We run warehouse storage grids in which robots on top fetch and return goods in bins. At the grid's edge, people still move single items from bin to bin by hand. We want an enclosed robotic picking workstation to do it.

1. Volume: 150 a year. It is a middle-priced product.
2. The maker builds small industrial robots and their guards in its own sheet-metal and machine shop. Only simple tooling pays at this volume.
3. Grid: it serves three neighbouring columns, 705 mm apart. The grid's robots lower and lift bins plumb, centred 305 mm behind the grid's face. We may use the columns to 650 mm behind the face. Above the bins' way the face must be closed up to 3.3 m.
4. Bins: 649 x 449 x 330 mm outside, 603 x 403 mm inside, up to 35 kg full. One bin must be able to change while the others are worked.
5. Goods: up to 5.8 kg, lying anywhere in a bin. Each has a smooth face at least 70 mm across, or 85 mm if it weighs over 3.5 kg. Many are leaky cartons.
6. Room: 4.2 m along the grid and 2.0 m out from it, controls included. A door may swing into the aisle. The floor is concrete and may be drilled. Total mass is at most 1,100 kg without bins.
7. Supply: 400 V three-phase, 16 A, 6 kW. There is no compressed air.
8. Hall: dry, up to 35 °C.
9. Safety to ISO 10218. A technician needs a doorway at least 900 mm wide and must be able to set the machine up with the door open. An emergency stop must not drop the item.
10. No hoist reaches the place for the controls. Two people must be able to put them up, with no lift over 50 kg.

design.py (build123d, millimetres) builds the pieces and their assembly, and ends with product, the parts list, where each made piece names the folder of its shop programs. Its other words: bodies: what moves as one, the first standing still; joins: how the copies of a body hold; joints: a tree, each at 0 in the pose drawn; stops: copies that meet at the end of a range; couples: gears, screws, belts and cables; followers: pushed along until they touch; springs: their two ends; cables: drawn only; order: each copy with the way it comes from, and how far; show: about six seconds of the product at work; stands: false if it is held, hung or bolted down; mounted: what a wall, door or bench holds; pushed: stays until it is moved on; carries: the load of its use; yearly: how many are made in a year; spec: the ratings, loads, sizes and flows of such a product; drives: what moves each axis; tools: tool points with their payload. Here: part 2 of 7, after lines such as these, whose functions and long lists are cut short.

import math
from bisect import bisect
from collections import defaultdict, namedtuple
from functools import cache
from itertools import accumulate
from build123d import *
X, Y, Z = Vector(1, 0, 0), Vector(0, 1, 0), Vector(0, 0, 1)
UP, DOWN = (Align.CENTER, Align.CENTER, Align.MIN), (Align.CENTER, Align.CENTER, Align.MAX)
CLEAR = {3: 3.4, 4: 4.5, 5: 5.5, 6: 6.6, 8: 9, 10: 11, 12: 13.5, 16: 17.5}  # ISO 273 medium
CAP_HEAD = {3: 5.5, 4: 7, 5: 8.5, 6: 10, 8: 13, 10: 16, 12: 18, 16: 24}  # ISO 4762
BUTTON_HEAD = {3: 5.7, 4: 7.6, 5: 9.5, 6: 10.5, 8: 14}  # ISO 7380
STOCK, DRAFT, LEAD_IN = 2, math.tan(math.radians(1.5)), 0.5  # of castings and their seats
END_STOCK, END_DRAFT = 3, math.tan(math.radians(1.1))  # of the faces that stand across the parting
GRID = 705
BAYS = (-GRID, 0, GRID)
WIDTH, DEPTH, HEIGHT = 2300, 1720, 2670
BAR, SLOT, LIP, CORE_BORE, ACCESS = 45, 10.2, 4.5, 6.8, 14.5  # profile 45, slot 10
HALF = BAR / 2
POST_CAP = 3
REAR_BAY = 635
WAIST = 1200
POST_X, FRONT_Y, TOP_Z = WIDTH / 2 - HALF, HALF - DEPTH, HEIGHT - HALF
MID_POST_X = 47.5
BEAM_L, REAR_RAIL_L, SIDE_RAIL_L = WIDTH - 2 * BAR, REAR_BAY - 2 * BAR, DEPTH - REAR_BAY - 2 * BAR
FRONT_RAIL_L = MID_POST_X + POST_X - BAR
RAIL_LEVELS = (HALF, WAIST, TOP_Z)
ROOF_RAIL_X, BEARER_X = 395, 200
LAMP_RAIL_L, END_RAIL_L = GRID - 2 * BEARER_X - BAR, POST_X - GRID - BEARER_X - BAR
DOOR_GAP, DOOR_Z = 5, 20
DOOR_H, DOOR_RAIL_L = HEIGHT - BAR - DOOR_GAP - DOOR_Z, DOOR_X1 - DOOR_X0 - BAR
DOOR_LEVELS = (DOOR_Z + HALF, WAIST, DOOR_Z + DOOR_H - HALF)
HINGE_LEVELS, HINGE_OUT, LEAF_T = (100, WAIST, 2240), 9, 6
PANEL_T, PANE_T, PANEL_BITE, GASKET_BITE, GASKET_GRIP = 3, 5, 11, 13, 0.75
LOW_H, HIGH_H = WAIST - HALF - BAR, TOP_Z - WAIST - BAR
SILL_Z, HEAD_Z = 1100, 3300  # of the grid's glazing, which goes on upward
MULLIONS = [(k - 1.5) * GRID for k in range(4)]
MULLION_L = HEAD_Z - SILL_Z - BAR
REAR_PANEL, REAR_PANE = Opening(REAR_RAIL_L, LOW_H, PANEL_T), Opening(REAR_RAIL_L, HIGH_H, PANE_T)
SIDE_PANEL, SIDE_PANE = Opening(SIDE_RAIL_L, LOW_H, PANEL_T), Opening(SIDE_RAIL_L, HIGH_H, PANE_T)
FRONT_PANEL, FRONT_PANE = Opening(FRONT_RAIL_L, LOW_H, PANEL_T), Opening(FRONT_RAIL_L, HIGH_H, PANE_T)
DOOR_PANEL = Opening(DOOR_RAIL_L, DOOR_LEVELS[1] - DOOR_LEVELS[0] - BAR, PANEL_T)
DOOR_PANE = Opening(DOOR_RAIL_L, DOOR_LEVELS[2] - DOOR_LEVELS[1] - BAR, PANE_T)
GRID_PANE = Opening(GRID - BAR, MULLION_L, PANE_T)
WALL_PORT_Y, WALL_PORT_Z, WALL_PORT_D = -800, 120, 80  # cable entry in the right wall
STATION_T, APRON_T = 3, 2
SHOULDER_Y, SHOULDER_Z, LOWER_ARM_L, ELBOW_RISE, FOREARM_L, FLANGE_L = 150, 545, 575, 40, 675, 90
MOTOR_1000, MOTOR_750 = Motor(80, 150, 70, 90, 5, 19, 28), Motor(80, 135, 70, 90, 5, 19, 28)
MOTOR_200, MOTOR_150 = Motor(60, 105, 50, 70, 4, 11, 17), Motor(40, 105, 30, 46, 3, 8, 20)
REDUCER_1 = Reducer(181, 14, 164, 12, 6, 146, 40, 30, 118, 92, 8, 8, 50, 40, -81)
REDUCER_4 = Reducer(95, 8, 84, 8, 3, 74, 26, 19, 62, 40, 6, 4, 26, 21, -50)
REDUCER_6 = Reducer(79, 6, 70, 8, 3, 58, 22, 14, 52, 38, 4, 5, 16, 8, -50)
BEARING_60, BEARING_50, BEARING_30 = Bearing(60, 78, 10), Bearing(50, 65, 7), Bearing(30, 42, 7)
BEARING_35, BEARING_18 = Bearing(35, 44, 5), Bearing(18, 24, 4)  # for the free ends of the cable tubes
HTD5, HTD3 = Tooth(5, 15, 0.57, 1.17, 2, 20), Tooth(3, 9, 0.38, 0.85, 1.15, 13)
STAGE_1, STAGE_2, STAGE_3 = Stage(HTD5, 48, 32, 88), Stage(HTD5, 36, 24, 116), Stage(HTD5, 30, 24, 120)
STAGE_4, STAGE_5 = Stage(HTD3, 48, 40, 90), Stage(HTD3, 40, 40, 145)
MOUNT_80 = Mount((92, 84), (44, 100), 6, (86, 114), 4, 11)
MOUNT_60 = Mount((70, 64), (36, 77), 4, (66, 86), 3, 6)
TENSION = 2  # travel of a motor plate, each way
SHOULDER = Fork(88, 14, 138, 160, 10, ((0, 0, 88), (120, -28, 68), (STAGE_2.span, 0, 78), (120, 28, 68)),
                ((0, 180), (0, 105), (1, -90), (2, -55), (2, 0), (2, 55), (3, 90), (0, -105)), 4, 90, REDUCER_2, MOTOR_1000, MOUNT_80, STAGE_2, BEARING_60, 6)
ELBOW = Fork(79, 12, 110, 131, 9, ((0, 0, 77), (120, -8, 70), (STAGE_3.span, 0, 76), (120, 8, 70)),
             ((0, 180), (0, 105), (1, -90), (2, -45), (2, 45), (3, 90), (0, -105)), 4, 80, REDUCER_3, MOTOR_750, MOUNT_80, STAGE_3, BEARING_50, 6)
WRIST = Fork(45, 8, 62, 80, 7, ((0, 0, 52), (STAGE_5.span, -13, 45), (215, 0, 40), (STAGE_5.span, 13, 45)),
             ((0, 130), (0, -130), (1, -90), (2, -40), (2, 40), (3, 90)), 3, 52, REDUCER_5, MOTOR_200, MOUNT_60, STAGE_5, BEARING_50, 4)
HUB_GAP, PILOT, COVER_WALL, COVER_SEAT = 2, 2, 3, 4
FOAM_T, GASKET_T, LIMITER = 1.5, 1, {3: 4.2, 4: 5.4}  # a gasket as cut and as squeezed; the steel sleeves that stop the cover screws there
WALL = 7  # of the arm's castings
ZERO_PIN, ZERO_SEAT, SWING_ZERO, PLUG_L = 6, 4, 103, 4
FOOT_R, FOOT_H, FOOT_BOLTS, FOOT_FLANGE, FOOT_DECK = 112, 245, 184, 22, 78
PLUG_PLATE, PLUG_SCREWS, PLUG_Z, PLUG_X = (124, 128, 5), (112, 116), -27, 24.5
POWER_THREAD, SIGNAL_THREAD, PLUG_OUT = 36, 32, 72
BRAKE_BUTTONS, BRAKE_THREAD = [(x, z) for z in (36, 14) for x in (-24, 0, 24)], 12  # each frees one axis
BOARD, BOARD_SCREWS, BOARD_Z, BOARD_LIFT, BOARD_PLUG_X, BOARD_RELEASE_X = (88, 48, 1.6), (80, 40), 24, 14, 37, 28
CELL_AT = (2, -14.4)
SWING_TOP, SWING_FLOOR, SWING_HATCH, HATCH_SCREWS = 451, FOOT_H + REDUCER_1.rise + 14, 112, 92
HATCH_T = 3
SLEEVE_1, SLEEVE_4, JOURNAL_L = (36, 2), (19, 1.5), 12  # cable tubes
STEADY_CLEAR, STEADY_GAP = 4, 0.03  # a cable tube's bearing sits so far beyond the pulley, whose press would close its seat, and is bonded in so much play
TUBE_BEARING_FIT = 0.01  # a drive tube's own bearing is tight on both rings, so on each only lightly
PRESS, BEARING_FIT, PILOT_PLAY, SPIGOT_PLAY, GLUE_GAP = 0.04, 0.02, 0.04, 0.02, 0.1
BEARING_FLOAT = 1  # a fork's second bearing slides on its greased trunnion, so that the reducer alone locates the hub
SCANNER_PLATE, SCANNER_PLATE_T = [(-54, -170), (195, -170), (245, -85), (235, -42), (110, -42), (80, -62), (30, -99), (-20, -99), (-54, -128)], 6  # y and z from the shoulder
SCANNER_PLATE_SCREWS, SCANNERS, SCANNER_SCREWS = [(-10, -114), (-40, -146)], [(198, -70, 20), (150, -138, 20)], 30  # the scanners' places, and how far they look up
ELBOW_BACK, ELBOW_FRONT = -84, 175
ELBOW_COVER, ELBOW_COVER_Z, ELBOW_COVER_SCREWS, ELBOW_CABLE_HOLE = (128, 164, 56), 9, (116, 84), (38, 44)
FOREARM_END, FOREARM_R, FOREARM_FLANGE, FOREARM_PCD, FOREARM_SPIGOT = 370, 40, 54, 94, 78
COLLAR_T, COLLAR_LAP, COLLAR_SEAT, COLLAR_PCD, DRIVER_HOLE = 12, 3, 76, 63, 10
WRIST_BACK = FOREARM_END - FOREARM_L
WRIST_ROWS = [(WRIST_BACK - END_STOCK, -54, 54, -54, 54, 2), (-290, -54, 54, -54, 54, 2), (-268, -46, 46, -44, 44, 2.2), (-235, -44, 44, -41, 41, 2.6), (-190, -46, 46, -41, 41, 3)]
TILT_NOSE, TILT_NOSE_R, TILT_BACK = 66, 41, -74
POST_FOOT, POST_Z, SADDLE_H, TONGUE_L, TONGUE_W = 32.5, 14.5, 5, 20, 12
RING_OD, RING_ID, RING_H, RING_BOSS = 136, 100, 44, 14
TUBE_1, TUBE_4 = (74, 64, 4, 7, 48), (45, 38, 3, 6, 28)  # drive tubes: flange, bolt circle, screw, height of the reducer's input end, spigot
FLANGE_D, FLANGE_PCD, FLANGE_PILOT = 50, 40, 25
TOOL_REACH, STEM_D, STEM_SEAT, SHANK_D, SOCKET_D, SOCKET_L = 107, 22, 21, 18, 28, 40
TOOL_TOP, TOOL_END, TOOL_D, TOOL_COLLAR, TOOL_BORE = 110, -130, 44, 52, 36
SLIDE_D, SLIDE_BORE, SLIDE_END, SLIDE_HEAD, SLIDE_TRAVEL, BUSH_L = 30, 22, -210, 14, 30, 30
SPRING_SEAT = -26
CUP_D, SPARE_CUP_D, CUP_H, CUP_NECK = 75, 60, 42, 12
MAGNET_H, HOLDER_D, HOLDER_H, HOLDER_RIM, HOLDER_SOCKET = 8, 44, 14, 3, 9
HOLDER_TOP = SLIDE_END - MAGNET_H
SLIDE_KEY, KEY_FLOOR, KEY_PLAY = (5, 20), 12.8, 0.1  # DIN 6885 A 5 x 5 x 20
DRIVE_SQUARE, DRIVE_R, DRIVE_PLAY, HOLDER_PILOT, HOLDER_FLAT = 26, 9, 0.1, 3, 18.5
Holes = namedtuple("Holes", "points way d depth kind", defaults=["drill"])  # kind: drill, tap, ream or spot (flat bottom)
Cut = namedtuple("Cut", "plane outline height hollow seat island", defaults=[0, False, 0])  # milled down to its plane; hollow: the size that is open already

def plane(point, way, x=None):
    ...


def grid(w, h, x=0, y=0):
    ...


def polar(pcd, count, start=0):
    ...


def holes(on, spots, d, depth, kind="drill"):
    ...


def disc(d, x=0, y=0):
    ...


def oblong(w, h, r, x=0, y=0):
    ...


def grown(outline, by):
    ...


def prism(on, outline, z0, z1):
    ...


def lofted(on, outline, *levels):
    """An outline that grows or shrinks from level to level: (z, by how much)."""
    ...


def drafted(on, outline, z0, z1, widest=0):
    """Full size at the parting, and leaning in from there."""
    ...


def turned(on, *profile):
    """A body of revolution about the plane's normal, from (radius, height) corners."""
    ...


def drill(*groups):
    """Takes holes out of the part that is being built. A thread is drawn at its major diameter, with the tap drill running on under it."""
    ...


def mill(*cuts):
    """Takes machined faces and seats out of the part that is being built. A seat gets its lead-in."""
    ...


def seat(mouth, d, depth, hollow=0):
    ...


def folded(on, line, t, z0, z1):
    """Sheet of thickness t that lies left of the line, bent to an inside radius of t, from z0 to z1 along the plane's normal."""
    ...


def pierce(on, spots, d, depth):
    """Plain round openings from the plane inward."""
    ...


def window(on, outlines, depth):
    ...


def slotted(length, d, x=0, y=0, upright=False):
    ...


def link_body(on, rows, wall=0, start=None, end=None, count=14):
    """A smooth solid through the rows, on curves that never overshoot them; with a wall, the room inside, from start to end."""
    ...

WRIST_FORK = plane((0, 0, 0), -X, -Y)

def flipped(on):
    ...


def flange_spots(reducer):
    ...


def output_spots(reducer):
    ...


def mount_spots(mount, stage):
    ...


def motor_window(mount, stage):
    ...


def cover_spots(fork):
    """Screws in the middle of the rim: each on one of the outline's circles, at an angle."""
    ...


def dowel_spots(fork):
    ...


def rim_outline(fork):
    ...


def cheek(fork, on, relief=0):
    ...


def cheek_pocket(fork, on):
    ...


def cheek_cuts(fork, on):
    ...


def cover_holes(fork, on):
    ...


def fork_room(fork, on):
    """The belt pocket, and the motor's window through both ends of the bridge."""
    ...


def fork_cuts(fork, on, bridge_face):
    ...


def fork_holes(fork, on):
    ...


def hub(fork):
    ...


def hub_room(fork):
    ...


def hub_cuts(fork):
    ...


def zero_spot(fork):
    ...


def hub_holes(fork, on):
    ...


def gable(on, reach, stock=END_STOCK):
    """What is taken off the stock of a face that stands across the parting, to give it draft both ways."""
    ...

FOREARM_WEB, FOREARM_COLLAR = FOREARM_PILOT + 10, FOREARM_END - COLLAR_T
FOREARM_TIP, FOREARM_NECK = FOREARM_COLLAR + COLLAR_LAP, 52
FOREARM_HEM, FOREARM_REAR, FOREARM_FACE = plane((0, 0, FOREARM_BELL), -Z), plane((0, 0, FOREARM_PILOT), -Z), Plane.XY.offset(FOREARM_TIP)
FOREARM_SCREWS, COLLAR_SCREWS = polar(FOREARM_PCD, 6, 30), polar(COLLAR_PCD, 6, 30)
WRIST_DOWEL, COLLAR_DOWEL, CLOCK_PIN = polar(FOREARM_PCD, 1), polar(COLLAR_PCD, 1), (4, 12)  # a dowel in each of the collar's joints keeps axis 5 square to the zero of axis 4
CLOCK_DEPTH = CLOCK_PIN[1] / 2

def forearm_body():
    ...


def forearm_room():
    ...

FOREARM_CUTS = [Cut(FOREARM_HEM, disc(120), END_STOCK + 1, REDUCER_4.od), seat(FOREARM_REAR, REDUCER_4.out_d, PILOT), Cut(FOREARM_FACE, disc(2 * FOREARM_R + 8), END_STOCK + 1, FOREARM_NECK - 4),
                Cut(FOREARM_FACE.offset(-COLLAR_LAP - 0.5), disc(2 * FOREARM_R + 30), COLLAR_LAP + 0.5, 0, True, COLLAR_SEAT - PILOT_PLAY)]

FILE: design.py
FOREARM_HOLES = [holes(FOREARM_REAR.offset(-PILOT), [(0, 0)], SLEEVE_4[0] + GLUE_GAP, 12, "ream"), holes(FOREARM_REAR.offset(-PILOT), output_spots(REDUCER_4), CLEAR[REDUCER_4.out_screw], 12),
                 holes(Plane.XY.offset(FOREARM_WEB + STOCK + 1), [(0, 0)], 50, STOCK + 1, "spot"), holes(FOREARM_FACE, COLLAR_SCREWS, 5, 15, "tap"),
                 holes(FOREARM_FACE, COLLAR_DOWEL, CLOCK_PIN[0], CLOCK_DEPTH, "ream"),
                 holes(plane((0, -56, FOREARM_WEB - 6), -Y), [(0, 0)], ZERO_SEAT, 5, "ream")]


@cache
def make_forearm():
    with BuildPart() as forearm:
        add(forearm_body())
        add(forearm_room(), mode=Mode.SUBTRACT)
        mill(*FOREARM_CUTS)
        drill(*FOREARM_HOLES)
    return forearm.part


COLLAR_FACE, COLLAR_NOSE = Plane.XY.offset(FOREARM_END + COLLAR_LAP), (FOREARM_SPIGOT - PILOT_PLAY) / 2
WRIST_COLLAR_PROFILE = [(FOREARM_FLANGE - 1, FOREARM_COLLAR), (FOREARM_FLANGE, FOREARM_COLLAR + 1), (FOREARM_FLANGE, FOREARM_END), (COLLAR_NOSE, FOREARM_END),
                        (COLLAR_NOSE, FOREARM_END + COLLAR_LAP - LEAD_IN), (COLLAR_NOSE - LEAD_IN, FOREARM_END + COLLAR_LAP)]
WRIST_COLLAR_BORE = [(COLLAR_SEAT / 2 + LEAD_IN, FOREARM_COLLAR), (COLLAR_SEAT / 2, FOREARM_COLLAR + LEAD_IN), (COLLAR_SEAT / 2, FOREARM_TIP), (25, FOREARM_TIP), (25, FOREARM_END + COLLAR_LAP)]
WRIST_COLLAR_HOLES = [holes(Plane.XY.offset(FOREARM_END), FOREARM_SCREWS, CLEAR[5], COLLAR_T + 1), holes(COLLAR_FACE, COLLAR_SCREWS, CLEAR[5], COLLAR_T + 1),
                      holes(Plane.XY.offset(FOREARM_END), WRIST_DOWEL, CLOCK_PIN[0], COLLAR_T + 1, "ream"), holes(COLLAR_FACE, COLLAR_DOWEL, CLOCK_PIN[0], COLLAR_T + 1, "ream")]


@cache
def make_wrist_collar():
    with BuildPart() as collar:
        add(bush(WRIST_COLLAR_PROFILE, WRIST_COLLAR_BORE))
        drill(*WRIST_COLLAR_HOLES)
    return collar.part


# ---- Wrist housing and tilt body, about the wrist's centre
WRIST_BRIDGE = ((STAGE_5.span - 11, -14, 41), (215, 0, 38), (STAGE_5.span - 11, 14, 41))
WRIST_REAR, WRIST_CABLE_HOLE = plane((0, WRIST_BACK, 0), -Y), (218, 0)
BRIDGE_FRONT = plane((0, WRIST_BRIDGE[0][2] - WRIST_BRIDGE[0][0], 0), Y)
TILT_FRONT, POST_SEAT = plane((0, TILT_NOSE, 0), Y), plane((POST_FOOT, 0, POST_Z), X)


@cache
def wrist_housing_body():
    with BuildPart() as body:
        add(link_body(Plane.YZ, WRIST_ROWS))
        add(gable(WRIST_REAR, FOREARM_FLANGE + 2), mode=Mode.SUBTRACT)
        add(drafted(WRIST_FORK, WRIST_BRIDGE, -WRIST.gap - STOCK, WRIST.gap + 3))
        add(cheek(WRIST, WRIST_FORK))
    return body.part


@cache
def wrist_housing_room():
    with BuildPart() as room:
        add(link_body(Plane.YZ, WRIST_ROWS, WALL, WRIST_BACK + 18, -200))
        add(prism(WRIST_REAR, disc(FOREARM_SPIGOT - 2 * STOCK), -20, END_STOCK + 0.1))
        add(lofted(WRIST_FORK, grown(WRIST_BRIDGE, -WALL), (9 - WRIST.gap, -3), (12 - WRIST.gap, 0), (WRIST.gap - 4, 0), (WRIST.gap - 1, -3)))
        add(fork_room(WRIST, WRIST_FORK))
    return room.part


WRIST_HOUSING_CUTS = [*fork_cuts(WRIST, WRIST_FORK, Cut(flipped(WRIST_FORK).offset(WRIST.gap), grown(WRIST_BRIDGE, 3), STOCK + 1)),
                      Cut(WRIST_REAR, disc(2 * FOREARM_FLANGE + 8), END_STOCK + 1, FOREARM_SPIGOT - 6), seat(WRIST_REAR, FOREARM_SPIGOT, 4, FOREARM_SPIGOT - 2 * STOCK)]
WRIST_HOUSING_HOLES = [*fork_holes(WRIST, WRIST_FORK), holes(WRIST_REAR, FOREARM_SCREWS, 5, 10, "tap"), holes(flipped(WRIST_FORK).offset(WRIST.gap), [WRIST_CABLE_HOLE], 24, 12),
                       holes(WRIST_REAR, WRIST_DOWEL, CLOCK_PIN[0], CLOCK_DEPTH, "ream"), holes(BRIDGE_FRONT, COLLAR_SCREWS, DRIVER_HOLE, 20)]


@cache
def make_wrist_housing():
    with BuildPart() as housing:
        add(wrist_housing_body())
        add(wrist_housing_room(), mode=Mode.SUBTRACT)
        mill(*WRIST_HOUSING_CUTS)
        drill(*WRIST_HOUSING_HOLES)
    return housing.part


@cache
def tilt_body_body():
    with BuildPart() as body:
        add(hub(WRIST))
        add(prism(TILT_FRONT, disc(2 * TILT_NOSE_R), -40, END_STOCK))
        add(gable(TILT_FRONT, TILT_NOSE_R + 2), mode=Mode.SUBTRACT)
        add(lofted(Plane.YZ, ((-10, 0, 42), (TILT_BACK + 18, 13, 18), (TILT_BACK + 18, -13, 18)), (-29, -5), (-24, -1), (0, 0), (24, -1), (29, -5)))
    return body.part


@cache
def tilt_body_room():
    with BuildPart() as room:
        add(hub_room(WRIST))
        add(prism(TILT_FRONT, disc(REDUCER_6.body - 2 * STOCK), -36, END_STOCK + 0.1))
        add(prism(TILT_FRONT, oblong(44, 46, 8), TILT_BACK + 8 - TILT_NOSE, -30))
        add(prism(TILT_FRONT, disc(0.8 * MOTOR_150.side + 4), TILT_BACK + 5 - TILT_NOSE, -40))  # for the encoder
        add(prism(POST_SEAT, slotted(TONGUE_L, TONGUE_W, 0, TONGUE_L / 2, True), -7, 1.5), mode=Mode.SUBTRACT)  # the tongue that carries the post
    return room.part


TILT_BODY_CUTS = [*hub_cuts(WRIST), Cut(TILT_FRONT, disc(2 * TILT_NOSE_R + 8), END_STOCK + 1, REDUCER_6.body - 6), seat(TILT_FRONT, REDUCER_6.body, 32, REDUCER_6.body - 2 * STOCK)]
TILT_BODY_HOLES = [*hub_holes(WRIST, WRIST_FORK), holes(TILT_FRONT, flange_spots(REDUCER_6), REDUCER_6.screw, 8, "tap"),
                   holes(POST_SEAT.offset(STOCK), [(0, 0)], 8, STOCK, "spot"), holes(POST_SEAT, [(0, 0)], 3, 8, "tap"),
                   holes(Plane.XY.offset(TILT_NOSE_R), [(0, TILT_NOSE - 7)], ZERO_SEAT, 5, "ream")]


@cache
def make_tilt_body():
    with BuildPart() as tilt:
        add(tilt_body_body())
        add(tilt_body_room(), mode=Mode.SUBTRACT)
        mill(*TILT_BODY_CUTS)
        drill(*TILT_BODY_HOLES)
    return tilt.part


# ---- The bolted cheeks, each with the hollow trunnion that carries the hub's second bearing
def trunnion_end(fork):
    return fork.gap - HUB_GAP - fork.bearing.width


def support_pad(fork):
    return oblong(fork.mount.window[0] + (14 if fork is WRIST else 4), fork.mount.screws[1] + 3 * fork.mount.screw, 2.6 * fork.mount.screw + 6, fork.stage.span)


@cache
def support_casting(fork):
    face, tip, floor = fork.gap + 1, trunnion_end(fork) - STOCK, fork.gap + fork.wall + STOCK + 1
    through = lambda outline, z0: lofted(Plane.XY, outline, (z0, DRAFT * (face - z0)), (face, 0), (floor, DRAFT * (floor - face)))
    with BuildPart() as casting:
        add(cheek(fork, Plane.XY, 1))
        add(drafted(Plane.XY, support_pad(fork), fork.gap - STOCK, face, face))
        add(drafted(Plane.XY, disc(fork.bearing.bore + 6), tip, face, face))
        add(cheek_pocket(fork, Plane.XY), mode=Mode.SUBTRACT)
        add(through(disc(fork.bearing.bore - 11), tip - 1), mode=Mode.SUBTRACT)
        add(through(grown(motor_window(fork.mount, fork.stage), -2), fork.gap - STOCK - 1), mode=Mode.SUBTRACT)
    return casting.part


def tooling_holes(fork):  # they hold the casting on the mill, and are then plugged by the harness's tie mounts
    return holes(Plane.XY.offset(fork.gap + fork.wall + STOCK), grid(30, fork.hub_r * 0.8, fork.stage.span / 2 - 8), CLEAR[6], fork.wall + STOCK)


def support_cuts(fork):
    inner = flipped(Plane.XY)
    return [cheek_cuts(fork, Plane.XY)[0], Cut(inner.offset(-fork.gap), grown(support_pad(fork), 3), STOCK + 1),
            Cut(inner.offset(-trunnion_end(fork)), disc(fork.bearing.bore + 14), STOCK + 1, fork.bearing.bore - 14),
            Cut(inner.offset(HUB_GAP - fork.gap - BEARING_FLOAT), disc(fork.bearing.bore + 40), fork.bearing.width + BEARING_FLOAT, 0, True, fork.bearing.bore - BEARING_FIT)]


def support_holes(fork):
    inner = flipped(Plane.XY).offset(-fork.gap)
    spots, through = mount_spots(fork.mount, fork.stage), fork.wall + STOCK + 1
    return [cover_holes(fork, Plane.XY), holes(Plane.XY.offset(fork.gap + through), spots, CAP_HEAD[fork.mount.screw] + 2, STOCK + 1, "spot"), holes(inner, spots, CLEAR[fork.mount.screw], through),
            holes(inner, dowel_spots(fork), fork.dowel, through, "ream"), holes(inner, [zero_spot(fork)], ZERO_PIN, through, "ream"),
            *([holes(inner.offset(-1), [WRIST_CABLE_HOLE], 24, through)] if fork is WRIST else [])]


def support(fork):
    with BuildPart() as cheek_plate:
        add(support_casting(fork))
        mill(*support_cuts(fork))
        drill(tooling_holes(fork), *support_holes(fork))
    return cheek_plate.part


@cache
def make_swing_support():
    return support(SHOULDER)


@cache
def make_lower_arm_support():
    return support(ELBOW)


@cache
def make_wrist_support():
    return support(WRIST)


# ================================================================ Arm: covers, gaskets and plates
Shell = namedtuple("Shell", "outline band height spots angles screw")  # angles: the way in which each screw's notch opens
SHOULDER_SLOPE = math.radians(35)


def crown(shell, wall):
    """A nearly upright band, a slanted shoulder and a flat top on z = 0; with a wall, the room inside."""
    band, lean = shell.band - wall * math.tan(SHOULDER_SLOPE / 2), math.tan(SHOULDER_SLOPE) * (shell.height - shell.band - wall + wall * math.tan(SHOULDER_SLOPE / 2))
    with BuildPart() as body:
        add(lofted(Plane.XY, shell.outline, (0, -wall), (band, -wall - 3 * DRAFT * band), (shell.height - wall, -wall - 3 * DRAFT * band - lean)))
        fillet(body.edges().filter_by(lambda e: e.bounding_box().min.Z > 1 and e.bounding_box().size.Z < 0.01), 11 - wall)
    return body.part


def notches(shell, wall, z0):
    return [lofted(Plane.XY.rotated((0, 0, a)).shift_origin((*spot, 0)), slotted(12, CAP_HEAD[shell.screw] + 1.5 + 2 * wall, 6), (z0, 0), (shell.height + 1, DRAFT * shell.height))
            for spot, a in zip(shell.spots, shell.angles)]


@cache
def cover_outside(shell):
    with BuildPart() as outside:
        add(crown(shell, 0))
        add(notches(shell, 0, COVER_SEAT), mode=Mode.SUBTRACT)
        pierce(Plane.XY.offset(COVER_SEAT), shell.spots, LIMITER[shell.screw] + 0.2, COVER_SEAT)
    return outside.part


@cache
def cover_room(shell):
    with BuildPart() as room:
        add(crown(shell, COVER_WALL))
        add(notches(shell, COVER_WALL - 0.5, -1), mode=Mode.SUBTRACT)
    return room.part


def cover(shell):
    with BuildPart() as moulding:
        add(cover_outside(shell))
        add(cover_room(shell), mode=Mode.SUBTRACT)
    return moulding.part


def fork_cover(fork):
    height = fork.crown - fork.rim - GASKET_T
    return Shell(rim_outline(fork), height / 3, height, tuple(cover_spots(fork)), tuple(a for _, a in fork.screws), fork.screw)


def gasket(outline, edge, spots, screw):
    with BuildPart() as ring:
        add(prism(Plane.XY, outline, 0, FOAM_T))
        window(Plane.XY.offset(FOAM_T), [grown(outline, -edge - 1)], FOAM_T)
        pierce(Plane.XY.offset(FOAM_T), spots, LIMITER[screw], FOAM_T)
    return ring.part


def fork_gasket(fork):
    return gasket(rim_outline(fork), fork.edge, cover_spots(fork), fork.screw)


@cache
def make_swing_cover():
    return cover(fork_cover(SHOULDER))


@cache
def make_lower_arm_cover():
    return cover(fork_cover(ELBOW))


@cache
def make_wrist_cover():
    return cover(fork_cover(WRIST))


@cache
def make_swing_gasket():
    return fork_gasket(SHOULDER)


@cache
def make_lower_arm_gasket():
    return fork_gasket(ELBOW)


@cache
def make_wrist_gasket():
    return fork_gasket(WRIST)


ELBOW_SHELL = Shell(oblong(*ELBOW_COVER[:2], 36), ELBOW_COVER[2] - 20, ELBOW_COVER[2], tuple(grid(*ELBOW_COVER_SCREWS)), (180, 0, 0, 180), 4)


@cache
def make_elbow_cover():
    return cover(ELBOW_SHELL)


@cache
def make_elbow_gasket():
    return gasket(ELBOW_SHELL.outline, 9, ELBOW_SHELL.spots, 4)


@cache
def make_swing_hatch():
    with BuildPart() as hatch:
        with BuildSketch():
            RectangleRounded(132, 124, 22)
            with Locations(*grid(HATCH_SCREWS, HATCH_SCREWS)):
                Circle(CLEAR[4] / 2, mode=Mode.SUBTRACT)
        extrude(amount=HATCH_T)
    return hatch.part


def scanner_spots(y, z, rise):
    return [(y + u, z + v) for u, v in polar(SCANNER_SCREWS, 2, rise)]


SCANNER_PLATE_HOLES = [holes(Plane.XY.offset(SCANNER_PLATE_T), SCANNER_PLATE_SCREWS, 6, SCANNER_PLATE_T + 2, "tap")]


@cache
def make_scanner_plate():
    with BuildPart() as plate:
        with BuildSketch() as outline:
            Polygon(*SCANNER_PLATE, align=None)
            fillet(outline.vertices(), 10)
            with Locations(*[spot for scanner in SCANNERS for spot in scanner_spots(*scanner)]):
                Circle(CLEAR[5] / 2, mode=Mode.SUBTRACT)
        extrude(amount=SCANNER_PLATE_T)
        drill(*SCANNER_PLATE_HOLES)
    return plate.part


SCANNER_HOLES = [holes(Plane.XY, polar(SCANNER_SCREWS, 2), 5, 8, "tap")]


@cache
def make_item_scanner():
    """Its fixing face is z = 0, and it looks along x."""
    with BuildPart() as scanner:
        Box(50, 52, 44, align=DOWN)
        fillet(scanner.edges().filter_by(Axis.X), 8)
        lens = plane((44, 0, -22), X)
        add(prism(lens, disc(40), -20, 0))
        pierce(lens, [(0, 0)], 32, 3)
        drill(*SCANNER_HOLES)
    return scanner.part


def motor_spots(motor):
    return polar(motor.pcd, 4, 45)


def motor_plate(motor, mount):
    with BuildPart() as plate:
        with BuildSketch():
            RectangleRounded(*mount.plate, 2.6 * mount.screw + 3)
            Circle(motor.pilot / 2 + 0.2, mode=Mode.SUBTRACT)
            with Locations(*motor_spots(motor)):
                Circle(CLEAR[motor.screw] / 2, mode=Mode.SUBTRACT)
            with Locations(*grid(*mount.screws)):
                SlotCenterToCenter(2 * TENSION, CLEAR[mount.screw], mode=Mode.SUBTRACT)
        extrude(amount=mount.t)
    return plate.part


@cache
def make_large_motor_plate():
    return motor_plate(MOTOR_1000, MOUNT_80)


@cache
def make_small_motor_plate():
    return motor_plate(MOTOR_200, MOUNT_60)


PLUG_PLATE_HOLES = [holes(Plane.XY.offset(PLUG_PLATE[2]), grid(*BOARD_SCREWS, 0, BOARD_Z), 3, PLUG_PLATE[2] + 1, "tap")]

@cache
def make_plug_plate():
    with BuildPart() as plate:
        with BuildSketch():
            RectangleRounded(*PLUG_PLATE[:2], 6)
            with Locations(*grid(*PLUG_SCREWS)):
                Circle(CLEAR[4] / 2, mode=Mode.SUBTRACT)
            for spots, thread in (([(PLUG_X, PLUG_Z)], POWER_THREAD), ([(-PLUG_X, PLUG_Z)], SIGNAL_THREAD), (BRAKE_BUTTONS, BRAKE_THREAD)):
                with Locations(*spots):
                    Circle(thread / 2 + 0.2, mode=Mode.SUBTRACT)
        extrude(amount=PLUG_PLATE[2])
        drill(*PLUG_PLATE_HOLES)
    return plate.part


@cache
def make_feedback_board():  # the encoders' supply and backup cell, and the brakes' clamps
    with BuildPart() as board:
        with BuildSketch():
            Rectangle(*BOARD[:2])
            with Locations(*grid(*BOARD_SCREWS)):
                Circle(1.6, mode=Mode.SUBTRACT)
            with Locations(*grid(46.5, 12, *CELL_AT)[1::2]):  # the fixing holes of the AA holder
                Circle(1.3, mode=Mode.SUBTRACT)
        extrude(amount=BOARD[2])
    return board.part


RING_PIVOT, RING_WALL, RING_BEAD = plane((-RING_OD / 2, 0, 0), -X), 3, 1


@cache
def hose_ring_body():
    """About z: two walls on a web, with a bead round the middle and a sleeve between them at each end of the x axis."""
    inner, outer, h = RING_ID / 2, RING_OD / 2 - 1 - RING_BEAD, RING_H / 2
    lean, web = DRAFT * h / 2, RING_WALL / 2
    half = [(inner, 0), (inner + lean, h), (inner + RING_WALL, h), (inner + RING_WALL + lean, web), (outer - RING_WALL - lean, web), (outer - RING_WALL, h), (outer - lean, h), (outer, 3), (outer + RING_BEAD, 2), (outer + RING_BEAD, 0)]
    with BuildPart() as ring:
        with BuildSketch(Plane.XZ) as section:
            Polygon(*half, *[(r, -z) for r, z in half[-2:0:-1]], align=None)
            fillet([v for v in section.vertices() if abs(v.Y) > 1 and (v.X < outer - 0.1 or abs(v.Y) > 4)], 1.2)
        revolve(axis=Axis.Z)
        add(prism(RING_PIVOT, disc(18), -12, -0.2))
        for side in (RING_PIVOT, flipped(RING_PIVOT).offset(RING_OD)):
            add(prism(side, disc(23), -17, -10 if side is RING_PIVOT else -4.5))
    return ring.part


def hose_ring_pin():
    """The shoulder screw's bore, the seat of its head, and the way in for it."""
    return turned(flipped(RING_PIVOT), (0, 0.2), (5.15, 0.2), (5.27, 11.8), (8.4, 11.8), (9, RING_OD + 40), (0, RING_OD + 40))


@cache
def make_hose_ring():  # cored from both sides to an even wall
    with BuildPart() as ring:
        add(hose_ring_body())
        add(hose_ring_pin(), mode=Mode.SUBTRACT)
    return ring.part


# ================================================================ Arm: turned pieces, about z
def spigot(d):
    """Stands under z = 0, with its lead-in, for an H7 recess of that diameter."""
    r = (d - SPIGOT_PLAY) / 2
    return [(r - LEAD_IN, -PILOT), (r, LEAD_IN - PILOT), (r, 0)]


def tube_nose(steady):
    return STEADY_CLEAR + steady.width


def pulley_seat(bearing):
    return bearing.bore - 2 + PRESS


def drive_tube_profile(tube, bearing, steady, length, stage):
    """From the flange on z = 0 to the nose, over which the pulley slides onto its seat: (radius, height) of the outside."""
    flange, r, neck = tube[0] / 2, (bearing.bore + TUBE_BEARING_FIT) / 2, pulley_seat(bearing) / 2
    nose, root = bearing.bore / 2 - 1.1, length - tube_nose(steady)
    step = root - stage.tooth.face
    return [*spigot(tube[4]), (flange, 0), (flange, 6), (r + 0.5, 6), (r + 0.5, step - 24), (r, step - 23.5), (r, step - 0.5), (r - 0.5, step), (neck, step),
            (neck, root - LEAD_IN), (nose, root), (nose, length - LEAD_IN), (nose - LEAD_IN, length)]


def drive_tube_bore(reducer, steady, length):
    """With the seat of the cable tube's bearing in the nose."""
    r, floor = (steady.od + STEADY_GAP) / 2, length - steady.width
    return [(reducer.bore / 2, -PILOT), (reducer.bore / 2, floor), (r, floor), (r, length - 0.3), (r + 0.3, length)]


TUBE_1_Z, TUBE_4_Y = FOOT_H - REDUCER_1.depth - TUBE_1[3], ELBOW_FRONT - REDUCER_4.depth - TUBE_4[3]
TUBE_1_L = TUBE_1_Z - FOOT_DECK + MOUNT_80.lift + HTD5.face + tube_nose(BEARING_35)
TUBE_4_L = TUBE_4_Y - ELBOW_BACK + MOUNT_60.lift + HTD3.face + tube_nose(BEARING_18)
TUBE_1_PROFILE, TUBE_1_BORE = drive_tube_profile(TUBE_1, BEARING_50, BEARING_35, TUBE_1_L, STAGE_1), drive_tube_bore(REDUCER_1, BEARING_35, TUBE_1_L)
TUBE_4_PROFILE, TUBE_4_BORE = drive_tube_profile(TUBE_4, BEARING_30, BEARING_18, TUBE_4_L, STAGE_4), drive_tube_bore(REDUCER_4, BEARING_18, TUBE_4_L)


def tube_holes(tube):
    return [holes(flipped(Plane.XY), polar(tube[1], 4), CLEAR[tube[2]], 7)]


def drive_tube(profile, bore, tube):
    with BuildPart() as shaft:
        add(bush(profile, bore))
        drill(*tube_holes(tube))
    return shaft.part


@cache
def make_swing_drive_tube():
    return drive_tube(TUBE_1_PROFILE, TUBE_1_BORE, TUBE_1)


@cache
def make_roll_drive_tube():
    return drive_tube(TUBE_4_PROFILE, TUBE_4_BORE, TUBE_4)


def cable_tube_profile(size, bearing, length):
    """From the journal, which slides into the bearing in the drive tube, to the end that is glued in."""
    r = (bearing.bore - BEARING_FIT) / 2
    return [(r - 0.3, 0), (r, 1), (r, JOURNAL_L), (size[0] / 2, JOURNAL_L + 1), (size[0] / 2, length)]


SLEEVE_1_L, SLEEVE_4_L = SWING_FLOOR + STOCK - TUBE_1_Z + TUBE_1_L + 2, FOREARM_WEB - TUBE_4_Y + TUBE_4_L + 2
SLEEVE_1_PROFILE, SLEEVE_4_PROFILE = cable_tube_profile(SLEEVE_1, BEARING_35, SLEEVE_1_L), cable_tube_profile(SLEEVE_4, BEARING_18, SLEEVE_4_L)


def sleeve(size, length):
    with BuildPart() as tube:
        with BuildSketch():
            Circle(size[0] / 2)
            Circle(size[0] / 2 - size[1], mode=Mode.SUBTRACT)
        extrude(amount=length)
    return tube.part


@cache
def make_swing_cable_tube():  # keeps the cables off the spinning bore
    return bush(SLEEVE_1_PROFILE, straight(SLEEVE_1[0] - 2 * SLEEVE_1[1], SLEEVE_1_PROFILE))


@cache
def make_roll_cable_tube():
    return bush(SLEEVE_4_PROFILE, straight(SLEEVE_4[0] - 2 * SLEEVE_4[1], SLEEVE_4_PROFILE))


MOTOR_RING_T, MOTOR_RING_SCREWS, MOTOR_RING_PILOT = 6, polar(50, 2, 90), 38
MOTOR_RING_PROFILE = [(REDUCER_6.body / 2 - 0.5, 0), (REDUCER_6.body / 2 - 0.5, MOTOR_RING_T), *[(r, MOTOR_RING_T - z) for r, z in spigot(MOTOR_RING_PILOT)[::-1]]]
MOTOR_RING_HOLES = [holes(Plane.XY.offset(MOTOR_RING_T), motor_spots(MOTOR_150) + MOTOR_RING_SCREWS, CLEAR[3], MOTOR_RING_T + 1),
                    holes(Plane.XY.offset(MOTOR_RING_T), motor_spots(MOTOR_150), 6, 3.5, "spot")]


@cache
def make_motor_ring():  # joins the last motor to its reducer
    with BuildPart() as ring:
        add(bush(MOTOR_RING_PROFILE, straight(MOTOR_150.pilot + SPIGOT_PLAY, MOTOR_RING_PROFILE)))
        drill(*MOTOR_RING_HOLES)
    return ring.part


FLANGE_T = FLANGE_L - TILT_NOSE - REDUCER_6.rise
FLANGE_FACE, FLANGE_DOWEL, FLANGE_SCREWS = Plane.XY.offset(FLANGE_T), [(FLANGE_PCD / 2, 0)], output_spots(REDUCER_6)[1:]
FLANGE_SPIGOT = 20
FLANGE_PIN_OUT = 5.5  # its dowel is pressed in on the bench: the round end takes the tool, and the diamond head slips so far into the reducer's output
TOOL_FLANGE_PROFILE = [*spigot(FLANGE_SPIGOT), (FLANGE_D / 2, 0), (FLANGE_D / 2, FLANGE_T - LEAD_IN), (FLANGE_D / 2 - LEAD_IN, FLANGE_T)]
TOOL_FLANGE_CUTS = [seat(FLANGE_FACE, FLANGE_PILOT, 5)]
TOOL_FLANGE_HOLES = [holes(FLANGE_FACE, polar(FLANGE_PCD, 4, 45), 6, FLANGE_T + 2, "tap"), holes(FLANGE_FACE, FLANGE_DOWEL, 6, FLANGE_T + 1, "ream"),
                     holes(FLANGE_FACE, FLANGE_SCREWS, CLEAR[5], FLANGE_T + 1), holes(FLANGE_FACE, FLANGE_SCREWS, 9, 5.5, "spot")]


@cache
def make_tool_flange():  # ISO 9409-1-40-4-M6
    with BuildPart() as flange:
        with BuildSketch(Plane.XZ):
            Polygon((0, -PILOT), *TOOL_FLANGE_PROFILE, (0, FLANGE_T), align=None)
        revolve(axis=Axis.Z)
        mill(*TOOL_FLANGE_CUTS)
        drill(*TOOL_FLANGE_HOLES)
    return flange.part


# The stem is screwed to the flange first. The tube, with its welded socket, then slides onto the stem's shank, and is dowelled and screwed from the side.
SOCKET_END, STEM_FLANGE = TOOL_REACH - STEM_SEAT, 8
SOCKET_Z, STEM_L, SHANK_R = SOCKET_END - SOCKET_L, SOCKET_END - 4, (SHANK_D - PILOT_PLAY) / 2
SOCKET_SCREWS, SOCKET_DOWEL, SOCKET_FLAT = [(0, SOCKET_Z + z) for z in (8, 28)], [(0, SOCKET_Z + 18)], SOCKET_D / 2 - 1.5
STEM_PROFILE = [(FLANGE_PILOT / 2 - 0.52, -4), (FLANGE_PILOT / 2 - 0.02, -3.5), (FLANGE_PILOT / 2 - 0.02, 0), (FLANGE_D / 2 + 1, 0), (FLANGE_D / 2 + 1, STEM_FLANGE),
                (STEM_D / 2 + 3, STEM_FLANGE), (STEM_D / 2, STEM_FLANGE + 6), (STEM_D / 2, SOCKET_Z), (SHANK_R, SOCKET_Z), (SHANK_R, STEM_L - LEAD_IN), (SHANK_R - LEAD_IN, STEM_L)]
STEM_SIDE = plane((0, 0, 0), -Y)
TOOL_STEM_HOLES = [holes(flipped(Plane.XY), polar(FLANGE_PCD, 4, 45), CLEAR[6], STEM_FLANGE + 1), holes(flipped(Plane.XY), FLANGE_DOWEL, 6, STEM_FLANGE + 1, "ream"),
                   holes(STEM_SIDE.offset(SHANK_D / 2), SOCKET_SCREWS, 6, SHANK_D + 2, "tap"), holes(STEM_SIDE.offset(SHANK_D / 2), SOCKET_DOWEL, 5, SHANK_D + 1, "ream")]
SOCKET_PROFILE = [(SOCKET_D / 2 - 1, SOCKET_Z), (SOCKET_D / 2, SOCKET_Z + 1), (SOCKET_D / 2, SOCKET_END - LEAD_IN), (SOCKET_D / 2 - LEAD_IN, SOCKET_END)]
SOCKET_BORE = [(SHANK_D / 2 + LEAD_IN, SOCKET_Z), (SHANK_D / 2, SOCKET_Z + LEAD_IN), (SHANK_D / 2, SOCKET_END)]
TOOL_SOCKET_HOLES = [holes(STEM_SIDE.offset(SOCKET_D / 2), SOCKET_SCREWS, CAP_HEAD[6] + 1, SOCKET_D / 2 - SOCKET_FLAT, "spot"),
                     holes(STEM_SIDE.offset(SOCKET_D / 2), SOCKET_SCREWS, CLEAR[6], 8), holes(STEM_SIDE.offset(SOCKET_D / 2), SOCKET_DOWEL, 5, SOCKET_D + 1, "ream")]


@cache
def make_tool_stem():
    with BuildPart() as stem:
        with BuildSketch(Plane.XZ):
            Polygon((0, -4), *STEM_PROFILE, (0, STEM_L), align=None)
        revolve(axis=Axis.Z)
        drill(*TOOL_STEM_HOLES)
    return stem.part


@cache
def make_tool_socket():
    with BuildPart() as socket:
        add(bush(SOCKET_PROFILE, SOCKET_BORE))
        drill(*TOOL_SOCKET_HOLES)
    return socket.part


TOOL_SPIGOT, SPIGOT_PITCH, SPIGOT_L, BUSH_SCREW_Z = 40, 1.5, 30, TOOL_END + 12  # M40 x 1.5, for the hose elbow's union nut
SPIGOT_ROOT = TOOL_TOP - SPIGOT_L
SPIGOT_RELIEF = (TOOL_SPIGOT - 2.4, SPIGOT_ROOT, SPIGOT_ROOT + 4)  # a groove: its diameter and its two walls
TOOL_TUBE_PROFILE = [(TOOL_D / 2 - LEAD_IN, TOOL_END), (TOOL_D / 2, TOOL_END + LEAD_IN), (TOOL_D / 2, -30), (TOOL_COLLAR / 2, -26), (TOOL_COLLAR / 2, 26), (TOOL_D / 2, 30),
                     (TOOL_D / 2, SPIGOT_ROOT), (TOOL_SPIGOT / 2, SPIGOT_ROOT), (TOOL_SPIGOT / 2, TOOL_TOP - 1), (TOOL_SPIGOT / 2 - 1, TOOL_TOP)]
TOOL_TUBE_BORE = [(TOOL_BORE / 2 + LEAD_IN, TOOL_END), (TOOL_BORE / 2, TOOL_END + LEAD_IN), (TOOL_BORE / 2, SPRING_SEAT), (12.5, SPRING_SEAT), (12.5, TOOL_TOP)]
TOOL_TUBE_HOLES = [holes(plane((0, -TOOL_COLLAR / 2, 0), -Y), [(0, 0)], SOCKET_D + 0.2, TOOL_COLLAR / 2 - STEM_SEAT, "spot"),
                   *[holes(plane(way * TOOL_D / 2 + Z * BUSH_SCREW_Z, way), [(0, 0)], 4, 5.5, "tap") for way in (X, -X)]]


def grooved(d, z0, z1):
    add(turned(Plane.XY, (d / 2, z0), (d, z0), (d, z1), (d / 2, z1)), mode=Mode.SUBTRACT)


@cache
def make_tool_tube():
    with BuildPart() as tube:
        with BuildSketch(Plane.XZ):
            Polygon(*TOOL_TUBE_PROFILE, *TOOL_TUBE_BORE[::-1], align=None)
        revolve(axis=Axis.Z)
        grooved(*SPIGOT_RELIEF)
        drill(*TOOL_TUBE_HOLES)
    return tube.part


BUSH_PROFILE = [(TOOL_D / 2, TOOL_END - 4), (TOOL_D / 2, TOOL_END), (TOOL_BORE / 2 - 0.02, TOOL_END), (TOOL_BORE / 2 - 0.02, TOOL_END + BUSH_L - LEAD_IN), (TOOL_BORE / 2 - 0.52, TOOL_END + BUSH_L)]
SLIDE_TOP = TOOL_END + BUSH_L + SLIDE_HEAD
SLIDE_NOSE = HOLDER_TOP - HOLDER_SOCKET + 1
SLIDE_PROFILE = [(SLIDE_D / 2 - 1.5, SLIDE_NOSE), (SLIDE_D / 2 - 0.04, SLIDE_NOSE + 3), (SLIDE_D / 2 - 0.04, TOOL_END + BUSH_L),
                 (TOOL_BORE / 2 - 0.05, TOOL_END + BUSH_L), (TOOL_BORE / 2 - 0.05, SLIDE_TOP - LEAD_IN), (TOOL_BORE / 2 - 0.55, SLIDE_TOP)]
COLLAR_Z, COLLAR_D = TOOL_END - 4 - SLIDE_TRAVEL, 40
COLLAR_PROFILE = [(COLLAR_D / 2 - 1, SLIDE_END), (COLLAR_D / 2, SLIDE_END + 1), (COLLAR_D / 2, SLIDE_END + 16), (COLLAR_D / 2 - 2, SLIDE_END + 18), (COLLAR_D / 2 - 2, COLLAR_Z - LEAD_IN), (COLLAR_D / 2 - 2.5, COLLAR_Z)]
COLLAR_BORE = [(SLIDE_D / 2 - 0.08, SLIDE_END), (SLIDE_D / 2 - 0.08, SLIDE_END + 16), (SLIDE_D / 2 + 0.1, SLIDE_END + 18), (SLIDE_D / 2 + 0.1, COLLAR_Z)]  # its thick end is pressed onto the slide
TOOL_BUSH_HOLES = [holes(plane(way * TOOL_BORE / 2 + Z * BUSH_SCREW_Z, way), [(0, 0)], 4.2, 4) for way in (X, -X)]  # for the tips of two screws
KEY_Z, KEY_SEAT = TOOL_END + BUSH_L / 2, plane((0, KEY_FLOOR, 0), Y, Z)
KEY_RUN = SLIDE_KEY[1] - SLIDE_KEY[0]
BUSH_KEY_SLOT = Cut(KEY_SEAT, slotted(KEY_RUN, SLIDE_KEY[0], KEY_Z), TOOL_BORE / 2 - KEY_FLOOR)
SLIDE_KEYWAY = Cut(KEY_SEAT.offset(-KEY_PLAY), slotted(KEY_RUN + SLIDE_TRAVEL + 2, SLIDE_KEY[0] + KEY_PLAY, KEY_Z - SLIDE_TRAVEL / 2), SLIDE_D / 2 - KEY_FLOOR + KEY_PLAY)
SQUARE_ROOT = HOLDER_TOP - HOLDER_PILOT + LEAD_IN
SLIDE_SQUARE = Cut(plane((0, 0, SQUARE_ROOT), -Z), oblong(DRIVE_SQUARE, DRIVE_SQUARE, DRIVE_R), SQUARE_ROOT - SLIDE_NOSE)  # what stays


def bush(outside, bore):
    with BuildPart() as ring:
        with BuildSketch(Plane.XZ):
            Polygon(*outside, *bore[::-1], align=None)
        revolve(axis=Axis.Z)
    return ring.part


def straight(bore, outside):
    return [(bore / 2, outside[0][1]), (bore / 2, outside[-1][1])]


@cache
def make_tool_bush():
    with BuildPart() as guide:
        add(bush(BUSH_PROFILE, straight(SLIDE_D, BUSH_PROFILE)))
        mill(BUSH_KEY_SLOT)
        drill(*TOOL_BUSH_HOLES)
    return guide.part


@cache
def make_tool_slide():
    on, square, high, *_ = SLIDE_SQUARE
    with BuildPart() as slide:
        add(bush(SLIDE_PROFILE, straight(SLIDE_BORE, SLIDE_PROFILE)))
        mill(SLIDE_KEYWAY)
        add(prism(on, disc(TOOL_BORE), 0, high).cut(prism(on, square, 0, high)), mode=Mode.SUBTRACT)
    return slide.part


@cache
def make_slide_key():  # the tube's bore shuts it in
    return prism(Plane.XY, slotted(KEY_RUN, SLIDE_KEY[0]), 0, SLIDE_KEY[0])


@cache
def make_coupling_magnet():
    return sleeve((COLLAR_D + 2, (COLLAR_D + 2 - SLIDE_D) / 2), MAGNET_H)


# The holder's top is z = 0. Its grooves: the land that lies in the fork's seat, the neck that passes the fork's mouth, and the one behind the cup's barb.
HOLDER_LAND, HOLDER_NECK = (39, HOLDER_RIM - HOLDER_H, -HOLDER_RIM), (35, HOLDER_RIM - HOLDER_H, -HOLDER_RIM - STATION_T)
BARB_D, BARB_END, BARB_GROOVE = SLIDE_D - 1, -HOLDER_H - CUP_NECK, (SLIDE_D - 4, -HOLDER_H - CUP_NECK / 2, -HOLDER_H)
HOLDER_PROFILE = [(BARB_D / 2 - 2, BARB_END), (BARB_D / 2, BARB_END + 4), (BARB_D / 2, -HOLDER_H), (HOLDER_D / 2, -HOLDER_H), (HOLDER_D / 2, -LEAD_IN), (HOLDER_D / 2 - LEAD_IN, 0)]
HOLDER_BORE = [(SLIDE_BORE / 2, BARB_END), (SLIDE_BORE / 2, -HOLDER_PILOT - 2), (SLIDE_D / 2, -HOLDER_PILOT), (SLIDE_D / 2, -1), (SLIDE_D / 2 + 1, 0)]  # the cone leads the square in
HOLDER_SQUARE = Cut(Plane.XY.offset(-HOLDER_SOCKET), grown(SLIDE_SQUARE.outline, DRIVE_PLAY / 2), HOLDER_SOCKET - HOLDER_PILOT, SLIDE_BORE)
HOLDER_SIDE = Cut(Plane.XY.offset(HOLDER_NECK[2] - 1), slotted(HOLDER_D, 12, 0, -HOLDER_FLAT - 6), 1 - HOLDER_NECK[2])


@cache
def make_cup_holder():
    with BuildPart() as holder:
        add(bush(HOLDER_PROFILE, HOLDER_BORE))
        for groove in (HOLDER_LAND, HOLDER_NECK, BARB_GROOVE):
            grooved(*groove)
        mill(HOLDER_SQUARE, HOLDER_SIDE)
    return holder.part


@cache
def make_stop_collar():
    return bush(COLLAR_PROFILE, COLLAR_BORE)


# The spring presses with 41 N as fitted and 68 N at the end of the travel; the vacuum draws the slide in with 32 N.
SPRING_OD, SPRING_WIRE, SPRING_COILS, SPRING_L, SPRING_FREE = 34, 2.2, 7, SPRING_SEAT - SLIDE_TOP, 105


@cache
def make_tool_spring():
    return sleeve((SPRING_OD, SPRING_WIRE), SPRING_L)


# ================================================================ Guard
def profile_outline():
    """Profile 45 with four 10 mm slots: the outside, against the clock."""
    side = [(HALF - 1.5, -HALF), (HALF, 1.5 - HALF), (HALF, -SLOT / 2), (HALF - LIP, -SLOT / 2), (HALF - LIP, -10.3), (12, -10.3), (8.3, -6.5),
            (8.3, 6.5), (12, 10.3), (HALF - LIP, 10.3), (HALF - LIP, SLOT / 2), (HALF, SLOT / 2)]
    return [p for turn in (lambda x, y: (x, y), lambda x, y: (-y, x), lambda x, y: (-x, -y), lambda x, y: (y, -x)) for p in (turn(*q) for q in side)]


PROFILE_VOID, PROFILE_VOID_AT = 8, 32.8
PROFILE_VOIDS = [grid(PROFILE_VOID, PROFILE_VOID, x, y) for x, y in grid(PROFILE_VOID_AT, PROFILE_VOID_AT)]
Bar = namedtuple("Bar", "length ends access")  # tapped ends; access: (place along it, the side on which another bar is screwed to it)
POST_L = HEIGHT - POST_CAP
POST_A = Bar(POST_L, (), [*((z, Y) for z in RAIL_LEVELS), (TOP_Z, X)])
POST_B = Bar(POST_L, (), [*((z, Y) for z in RAIL_LEVELS), (TOP_Z, -X)])
CORNER_POST = Bar(POST_L, (), [(z, side) for z in RAIL_LEVELS for side in (X, Y)])
MID_POST = Bar(HEIGHT - BAR, (1,), [(z, -X) for z in RAIL_LEVELS[:2]])
BEARERS = [x + side * BEARER_X for x in BAYS for side in (-1, 1)]
CAMERA_BEAM = Bar(BEAM_L, (0, 1), [(BEAM_L / 2 + x, Y) for x in BEARERS])
CROSS_BEAM = Bar(BEAM_L, (0, 1), [(BEAM_L / 2 + x, Y) for x in (-ROOF_RAIL_X, ROOF_RAIL_X)])
FRONT_BEAM = Bar(BEAM_L, (0, 1), [*CROSS_BEAM.access, (BEAM_L / 2 + MID_POST_X, X)])
REAR_RAIL, SIDE_RAIL, FRONT_RAIL = Bar(REAR_RAIL_L, (0, 1), []), Bar(SIDE_RAIL_L, (0, 1), []), Bar(FRONT_RAIL_L, (0, 1), [])
BEARER, LAMP_RAIL, END_RAIL = Bar(REAR_RAIL_L, (0, 1), [(REAR_RAIL_L / 2, Y)]), Bar(LAMP_RAIL_L, (0, 1), []), Bar(END_RAIL_L, (1,), [])
DOOR_STILE, DOOR_RAIL = Bar(DOOR_H, (), [(z - DOOR_Z, X) for z in DOOR_LEVELS]), Bar(DOOR_RAIL_L, (0, 1), [])
SILL = Bar(WIDTH, (), [*((WIDTH / 2 + x, -X) for x in MULLIONS), *((WIDTH / 2 + x, -Y) for x in (-POST_X, POST_X))])
HEADER = Bar(3 * GRID + BAR, (), [(HALF + x - MULLIONS[0], X) for x in MULLIONS])
MULLION = Bar(MULLION_L, (0, 1), [(TOP_Z - SILL_Z - HALF, -Y)])
END_THREAD = 22


def bar_holes(bar):
    return [*(Holes([Z * at - side * HALF], -side, ACCESS, 37) for at, side in bar.access),
            *(Holes([Z * bar.length * end], Z if end else -Z, 8, END_THREAD, "tap") for end in bar.ends)]


def profile_bar(bar):
    with BuildPart() as length:
        with BuildSketch():
            Polygon(*profile_outline(), align=None)
            Circle(CORE_BORE / 2, mode=Mode.SUBTRACT)
            with Locations(*grid(PROFILE_VOID_AT, PROFILE_VOID_AT)):
                Rectangle(PROFILE_VOID, PROFILE_VOID, mode=Mode.SUBTRACT)
        extrude(amount=bar.length)
        drill(*bar_holes(bar))
    return length.part


@cache
def make_post_a():
    return profile_bar(POST_A)


@cache
def make_post_b():
    return profile_bar(POST_B)


@cache
def make_corner_post():
    return profile_bar(CORNER_POST)


@cache
def make_middle_post():
    return profile_bar(MID_POST)


@cache
def make_camera_beam():
    return profile_bar(CAMERA_BEAM)


@cache
def make_cross_beam():
    return profile_bar(CROSS_BEAM)


@cache
def make_front_beam():
    return profile_bar(FRONT_BEAM)


@cache
def make_rear_rail():
    return profile_bar(REAR_RAIL)


@cache
def make_side_rail():
    return profile_bar(SIDE_RAIL)


@cache
def make_front_rail():
    return profile_bar(FRONT_RAIL)


@cache
def make_bearer():
    return profile_bar(BEARER)


@cache
def make_lamp_rail():
    return profile_bar(LAMP_RAIL)


@cache
def make_end_rail():
    return profile_bar(END_RAIL)


@cache
def make_door_stile():
    return profile_bar(DOOR_STILE)


@cache
def make_door_rail():
    return profile_bar(DOOR_RAIL)


@cache
def make_sill():
    return profile_bar(SILL)


@cache
def make_header():
    return profile_bar(HEADER)


@cache
def make_mullion():
    return profile_bar(MULLION)

def panel_size(opening):
    return opening.w + 2 * PANEL_BITE, opening.h + 2 * PANEL_BITE


def panel(opening, port=None):
    with BuildPart() as sheet:
        with BuildSketch():
            RectangleRounded(*panel_size(opening), 2)
            if port:
                with Locations(port):
                    Circle(WALL_PORT_D / 2, mode=Mode.SUBTRACT)
        extrude(amount=opening.t / 2, both=True)
    return sheet.part


@cache
def make_rear_panel():
    return panel(REAR_PANEL)


@cache
def make_rear_pane():
    return panel(REAR_PANE)


@cache
def make_side_panel():
    return panel(SIDE_PANEL)


@cache
def make_side_pane():
    return panel(SIDE_PANE)


@cache
def make_front_panel():
    return panel(FRONT_PANEL)


@cache
def make_front_pane():
    return panel(FRONT_PANE)


@cache
def make_door_panel():
    return panel(DOOR_PANEL)


@cache
def make_door_pane():
    return panel(DOOR_PANE)


@cache
def make_grid_pane():
    return panel(GRID_PANE)

SIDE_MID_Y, LOW_MID_Z, HIGH_MID_Z = -(REAR_BAY + DEPTH) / 2, BAR + LOW_H / 2, WAIST + HALF + HIGH_H / 2


@cache
def make_entry_panel():
    return panel(SIDE_PANEL, (WALL_PORT_Y - SIDE_MID_Y, WALL_PORT_Z - LOW_MID_Z))


@cache
def make_slot_gasket(opening):
    """Rubber channel for a 10 mm slot, laid round a panel."""
    with BuildPart() as channel:
        Box(opening.w + 2 * GASKET_BITE, opening.h + 2 * GASKET_BITE, SLOT)
        Box(opening.w, opening.h, SLOT + 4)  # lips, which lie on the profile
        Box(*panel_size(opening), opening.t - 2 * GASKET_GRIP, mode=Mode.SUBTRACT)
        Box(opening.w - 4, opening.h - 4, SLOT + 4, mode=Mode.SUBTRACT)
    return channel.part


@cache
def make_post_cap():
    with BuildPart() as cap:
        with BuildSketch():
            RectangleRounded(BAR, BAR, 2.5)
        extrude(amount=POST_CAP)
        with Locations(*grid(PROFILE_VOID_AT, PROFILE_VOID_AT)):  # pegs with crush ribs
            Box(PROFILE_VOID + PRESS, PROFILE_VOID + PRESS, 8, align=DOWN)
    return cap.part


TIE_T, FOOT_ANGLE, ANCHOR_OUT = 3, (40, 60, 42), 36


@cache
def make_tie_plate():
    with BuildPart() as tie:
        with BuildSketch():
            RectangleRounded(2 * BAR - 8, 60, 6)
            with GridLocations(BAR, 1, 2, 1):
                Circle(CLEAR[8] / 2, mode=Mode.SUBTRACT)
        extrude(amount=TIE_T)
    return tie.part


@cache
def make_floor_angle():
    w, toe, high = FOOT_ANGLE
    with BuildPart() as angle:
        add(folded(Plane.YZ, [(0, high), (0, 0), (toe, 0)], TIE_T, -w / 2, w / 2))
        pierce(plane((0, TIE_T, HALF), Y), [(0, 0)], CLEAR[8], TIE_T)
        pierce(Plane.XY.offset(TIE_T), [(0, ANCHOR_OUT)], CLEAR[10], TIE_T)
    return angle.part


GUSSET, GUSSET_SCREW = 43, 25


@cache
def make_corner_bracket():
    """Its legs lie along x and y."""
    with BuildPart() as bracket:
        with BuildSketch():
            Polygon((0, 0), (GUSSET, 0), (GUSSET, LEAF_T), (LEAF_T, GUSSET), (0, GUSSET), align=None)
        extrude(amount=GUSSET / 2, both=True)
        with Locations((LEAF_T, LEAF_T, 0)):
            Box(GUSSET, GUSSET, GUSSET - 8, align=(Align.MIN, Align.MIN, Align.CENTER), mode=Mode.SUBTRACT)
        for leg, across in ((X, Y), (Y, X)):
            pierce(plane(leg * GUSSET_SCREW + across * LEAF_T, across), [(0, 0)], CLEAR[8], LEAF_T)
    return bracket.part


@cache
def make_hinge_leaf(moving):
    """About its pin on z; the leaf lies on the profile's face at y = HINGE_OUT, with two lugs in the slot."""
    way, reach = (1 if moving else -1), (BAR + DOOR_GAP) / 2
    with BuildPart() as leaf:
        with Locations((way * (reach + 1), HINGE_OUT - LEAF_T / 2, 0)):
            Box(34, LEAF_T, 76)
        for z, h in ([(0, 37.6)] if moving else [(-28.5, 19), (28.5, 19)]):
            with Locations((0, 0, z)):
                Cylinder(8, h)
            with Locations((way * 6, HINGE_OUT - LEAF_T / 2 - 0.5, z)):
                Box(10, LEAF_T - 1, h)
        Cylinder(4.05 if moving else 4, 76, mode=Mode.SUBTRACT if moving else Mode.ADD)
        with Locations((way * reach, HINGE_OUT + 1, -26), (way * reach, HINGE_OUT + 1, 26)):
            Box(SLOT - 0.2, 2, 12)
        pierce(plane((way * reach, HINGE_OUT - LEAF_T, 0), -Y), [(0, 0)], CLEAR[8], LEAF_T)
    return leaf.part


LOCK_H, LOCK_SCREWS, LOCK_TAIL, LOCK_PLUG_L = 22, 120, 445, 55
LOCK_FIXINGS, LOCK_SOCKET = [(0, LOCK_SCREWS / 2), (0, -LOCK_SCREWS / 2), (0, 40 - LOCK_TAIL)], plane((0, -LOCK_TAIL, 12), -Y)


@cache
def make_door_lock():
    with BuildPart() as lock:
        add(prism(Plane.XY, oblong(40, LOCK_TAIL + LOCK_SCREWS / 2 + 12, 3, 0, (LOCK_SCREWS / 2 + 12 - LOCK_TAIL) / 2), 0, LOCK_H))
        face = Plane.XY.offset(LOCK_H)
        pierce(face, LOCK_FIXINGS, BUTTON_HEAD[8] + 3, LOCK_H - LEAF_T)
        pierce(face, LOCK_FIXINGS, CLEAR[8], LOCK_H)
        pierce(face, [(0, -155 - 100 * k) for k in range(3)], 12, 1)  # lamps
        pierce(LOCK_SOCKET, [(0, 0)], 12, 10)
    return lock.part


@cache
def make_door_handle():
    with BuildPart() as handle:
        Box(36, LOCK_SCREWS + 24, LEAF_T, align=UP)
        Box(36, 80, LOCK_H, align=UP)
        with Locations((24, 0, LOCK_H)):  # the tongue that the lock's magnet holds
            Box(84, 60, 6, align=UP)
        with BuildSketch(Plane.YZ):
            with Locations((0, LOCK_H + 24)):
                RectangleRounded(96, 46, 12)
                RectangleRounded(76, 28, 5, mode=Mode.SUBTRACT)
        extrude(amount=7, both=True)
        pierce(Plane.XY.offset(LEAF_T), [(0, -LOCK_SCREWS / 2), (0, LOCK_SCREWS / 2)], CLEAR[8], LEAF_T)
    return handle.part


EARS = 110
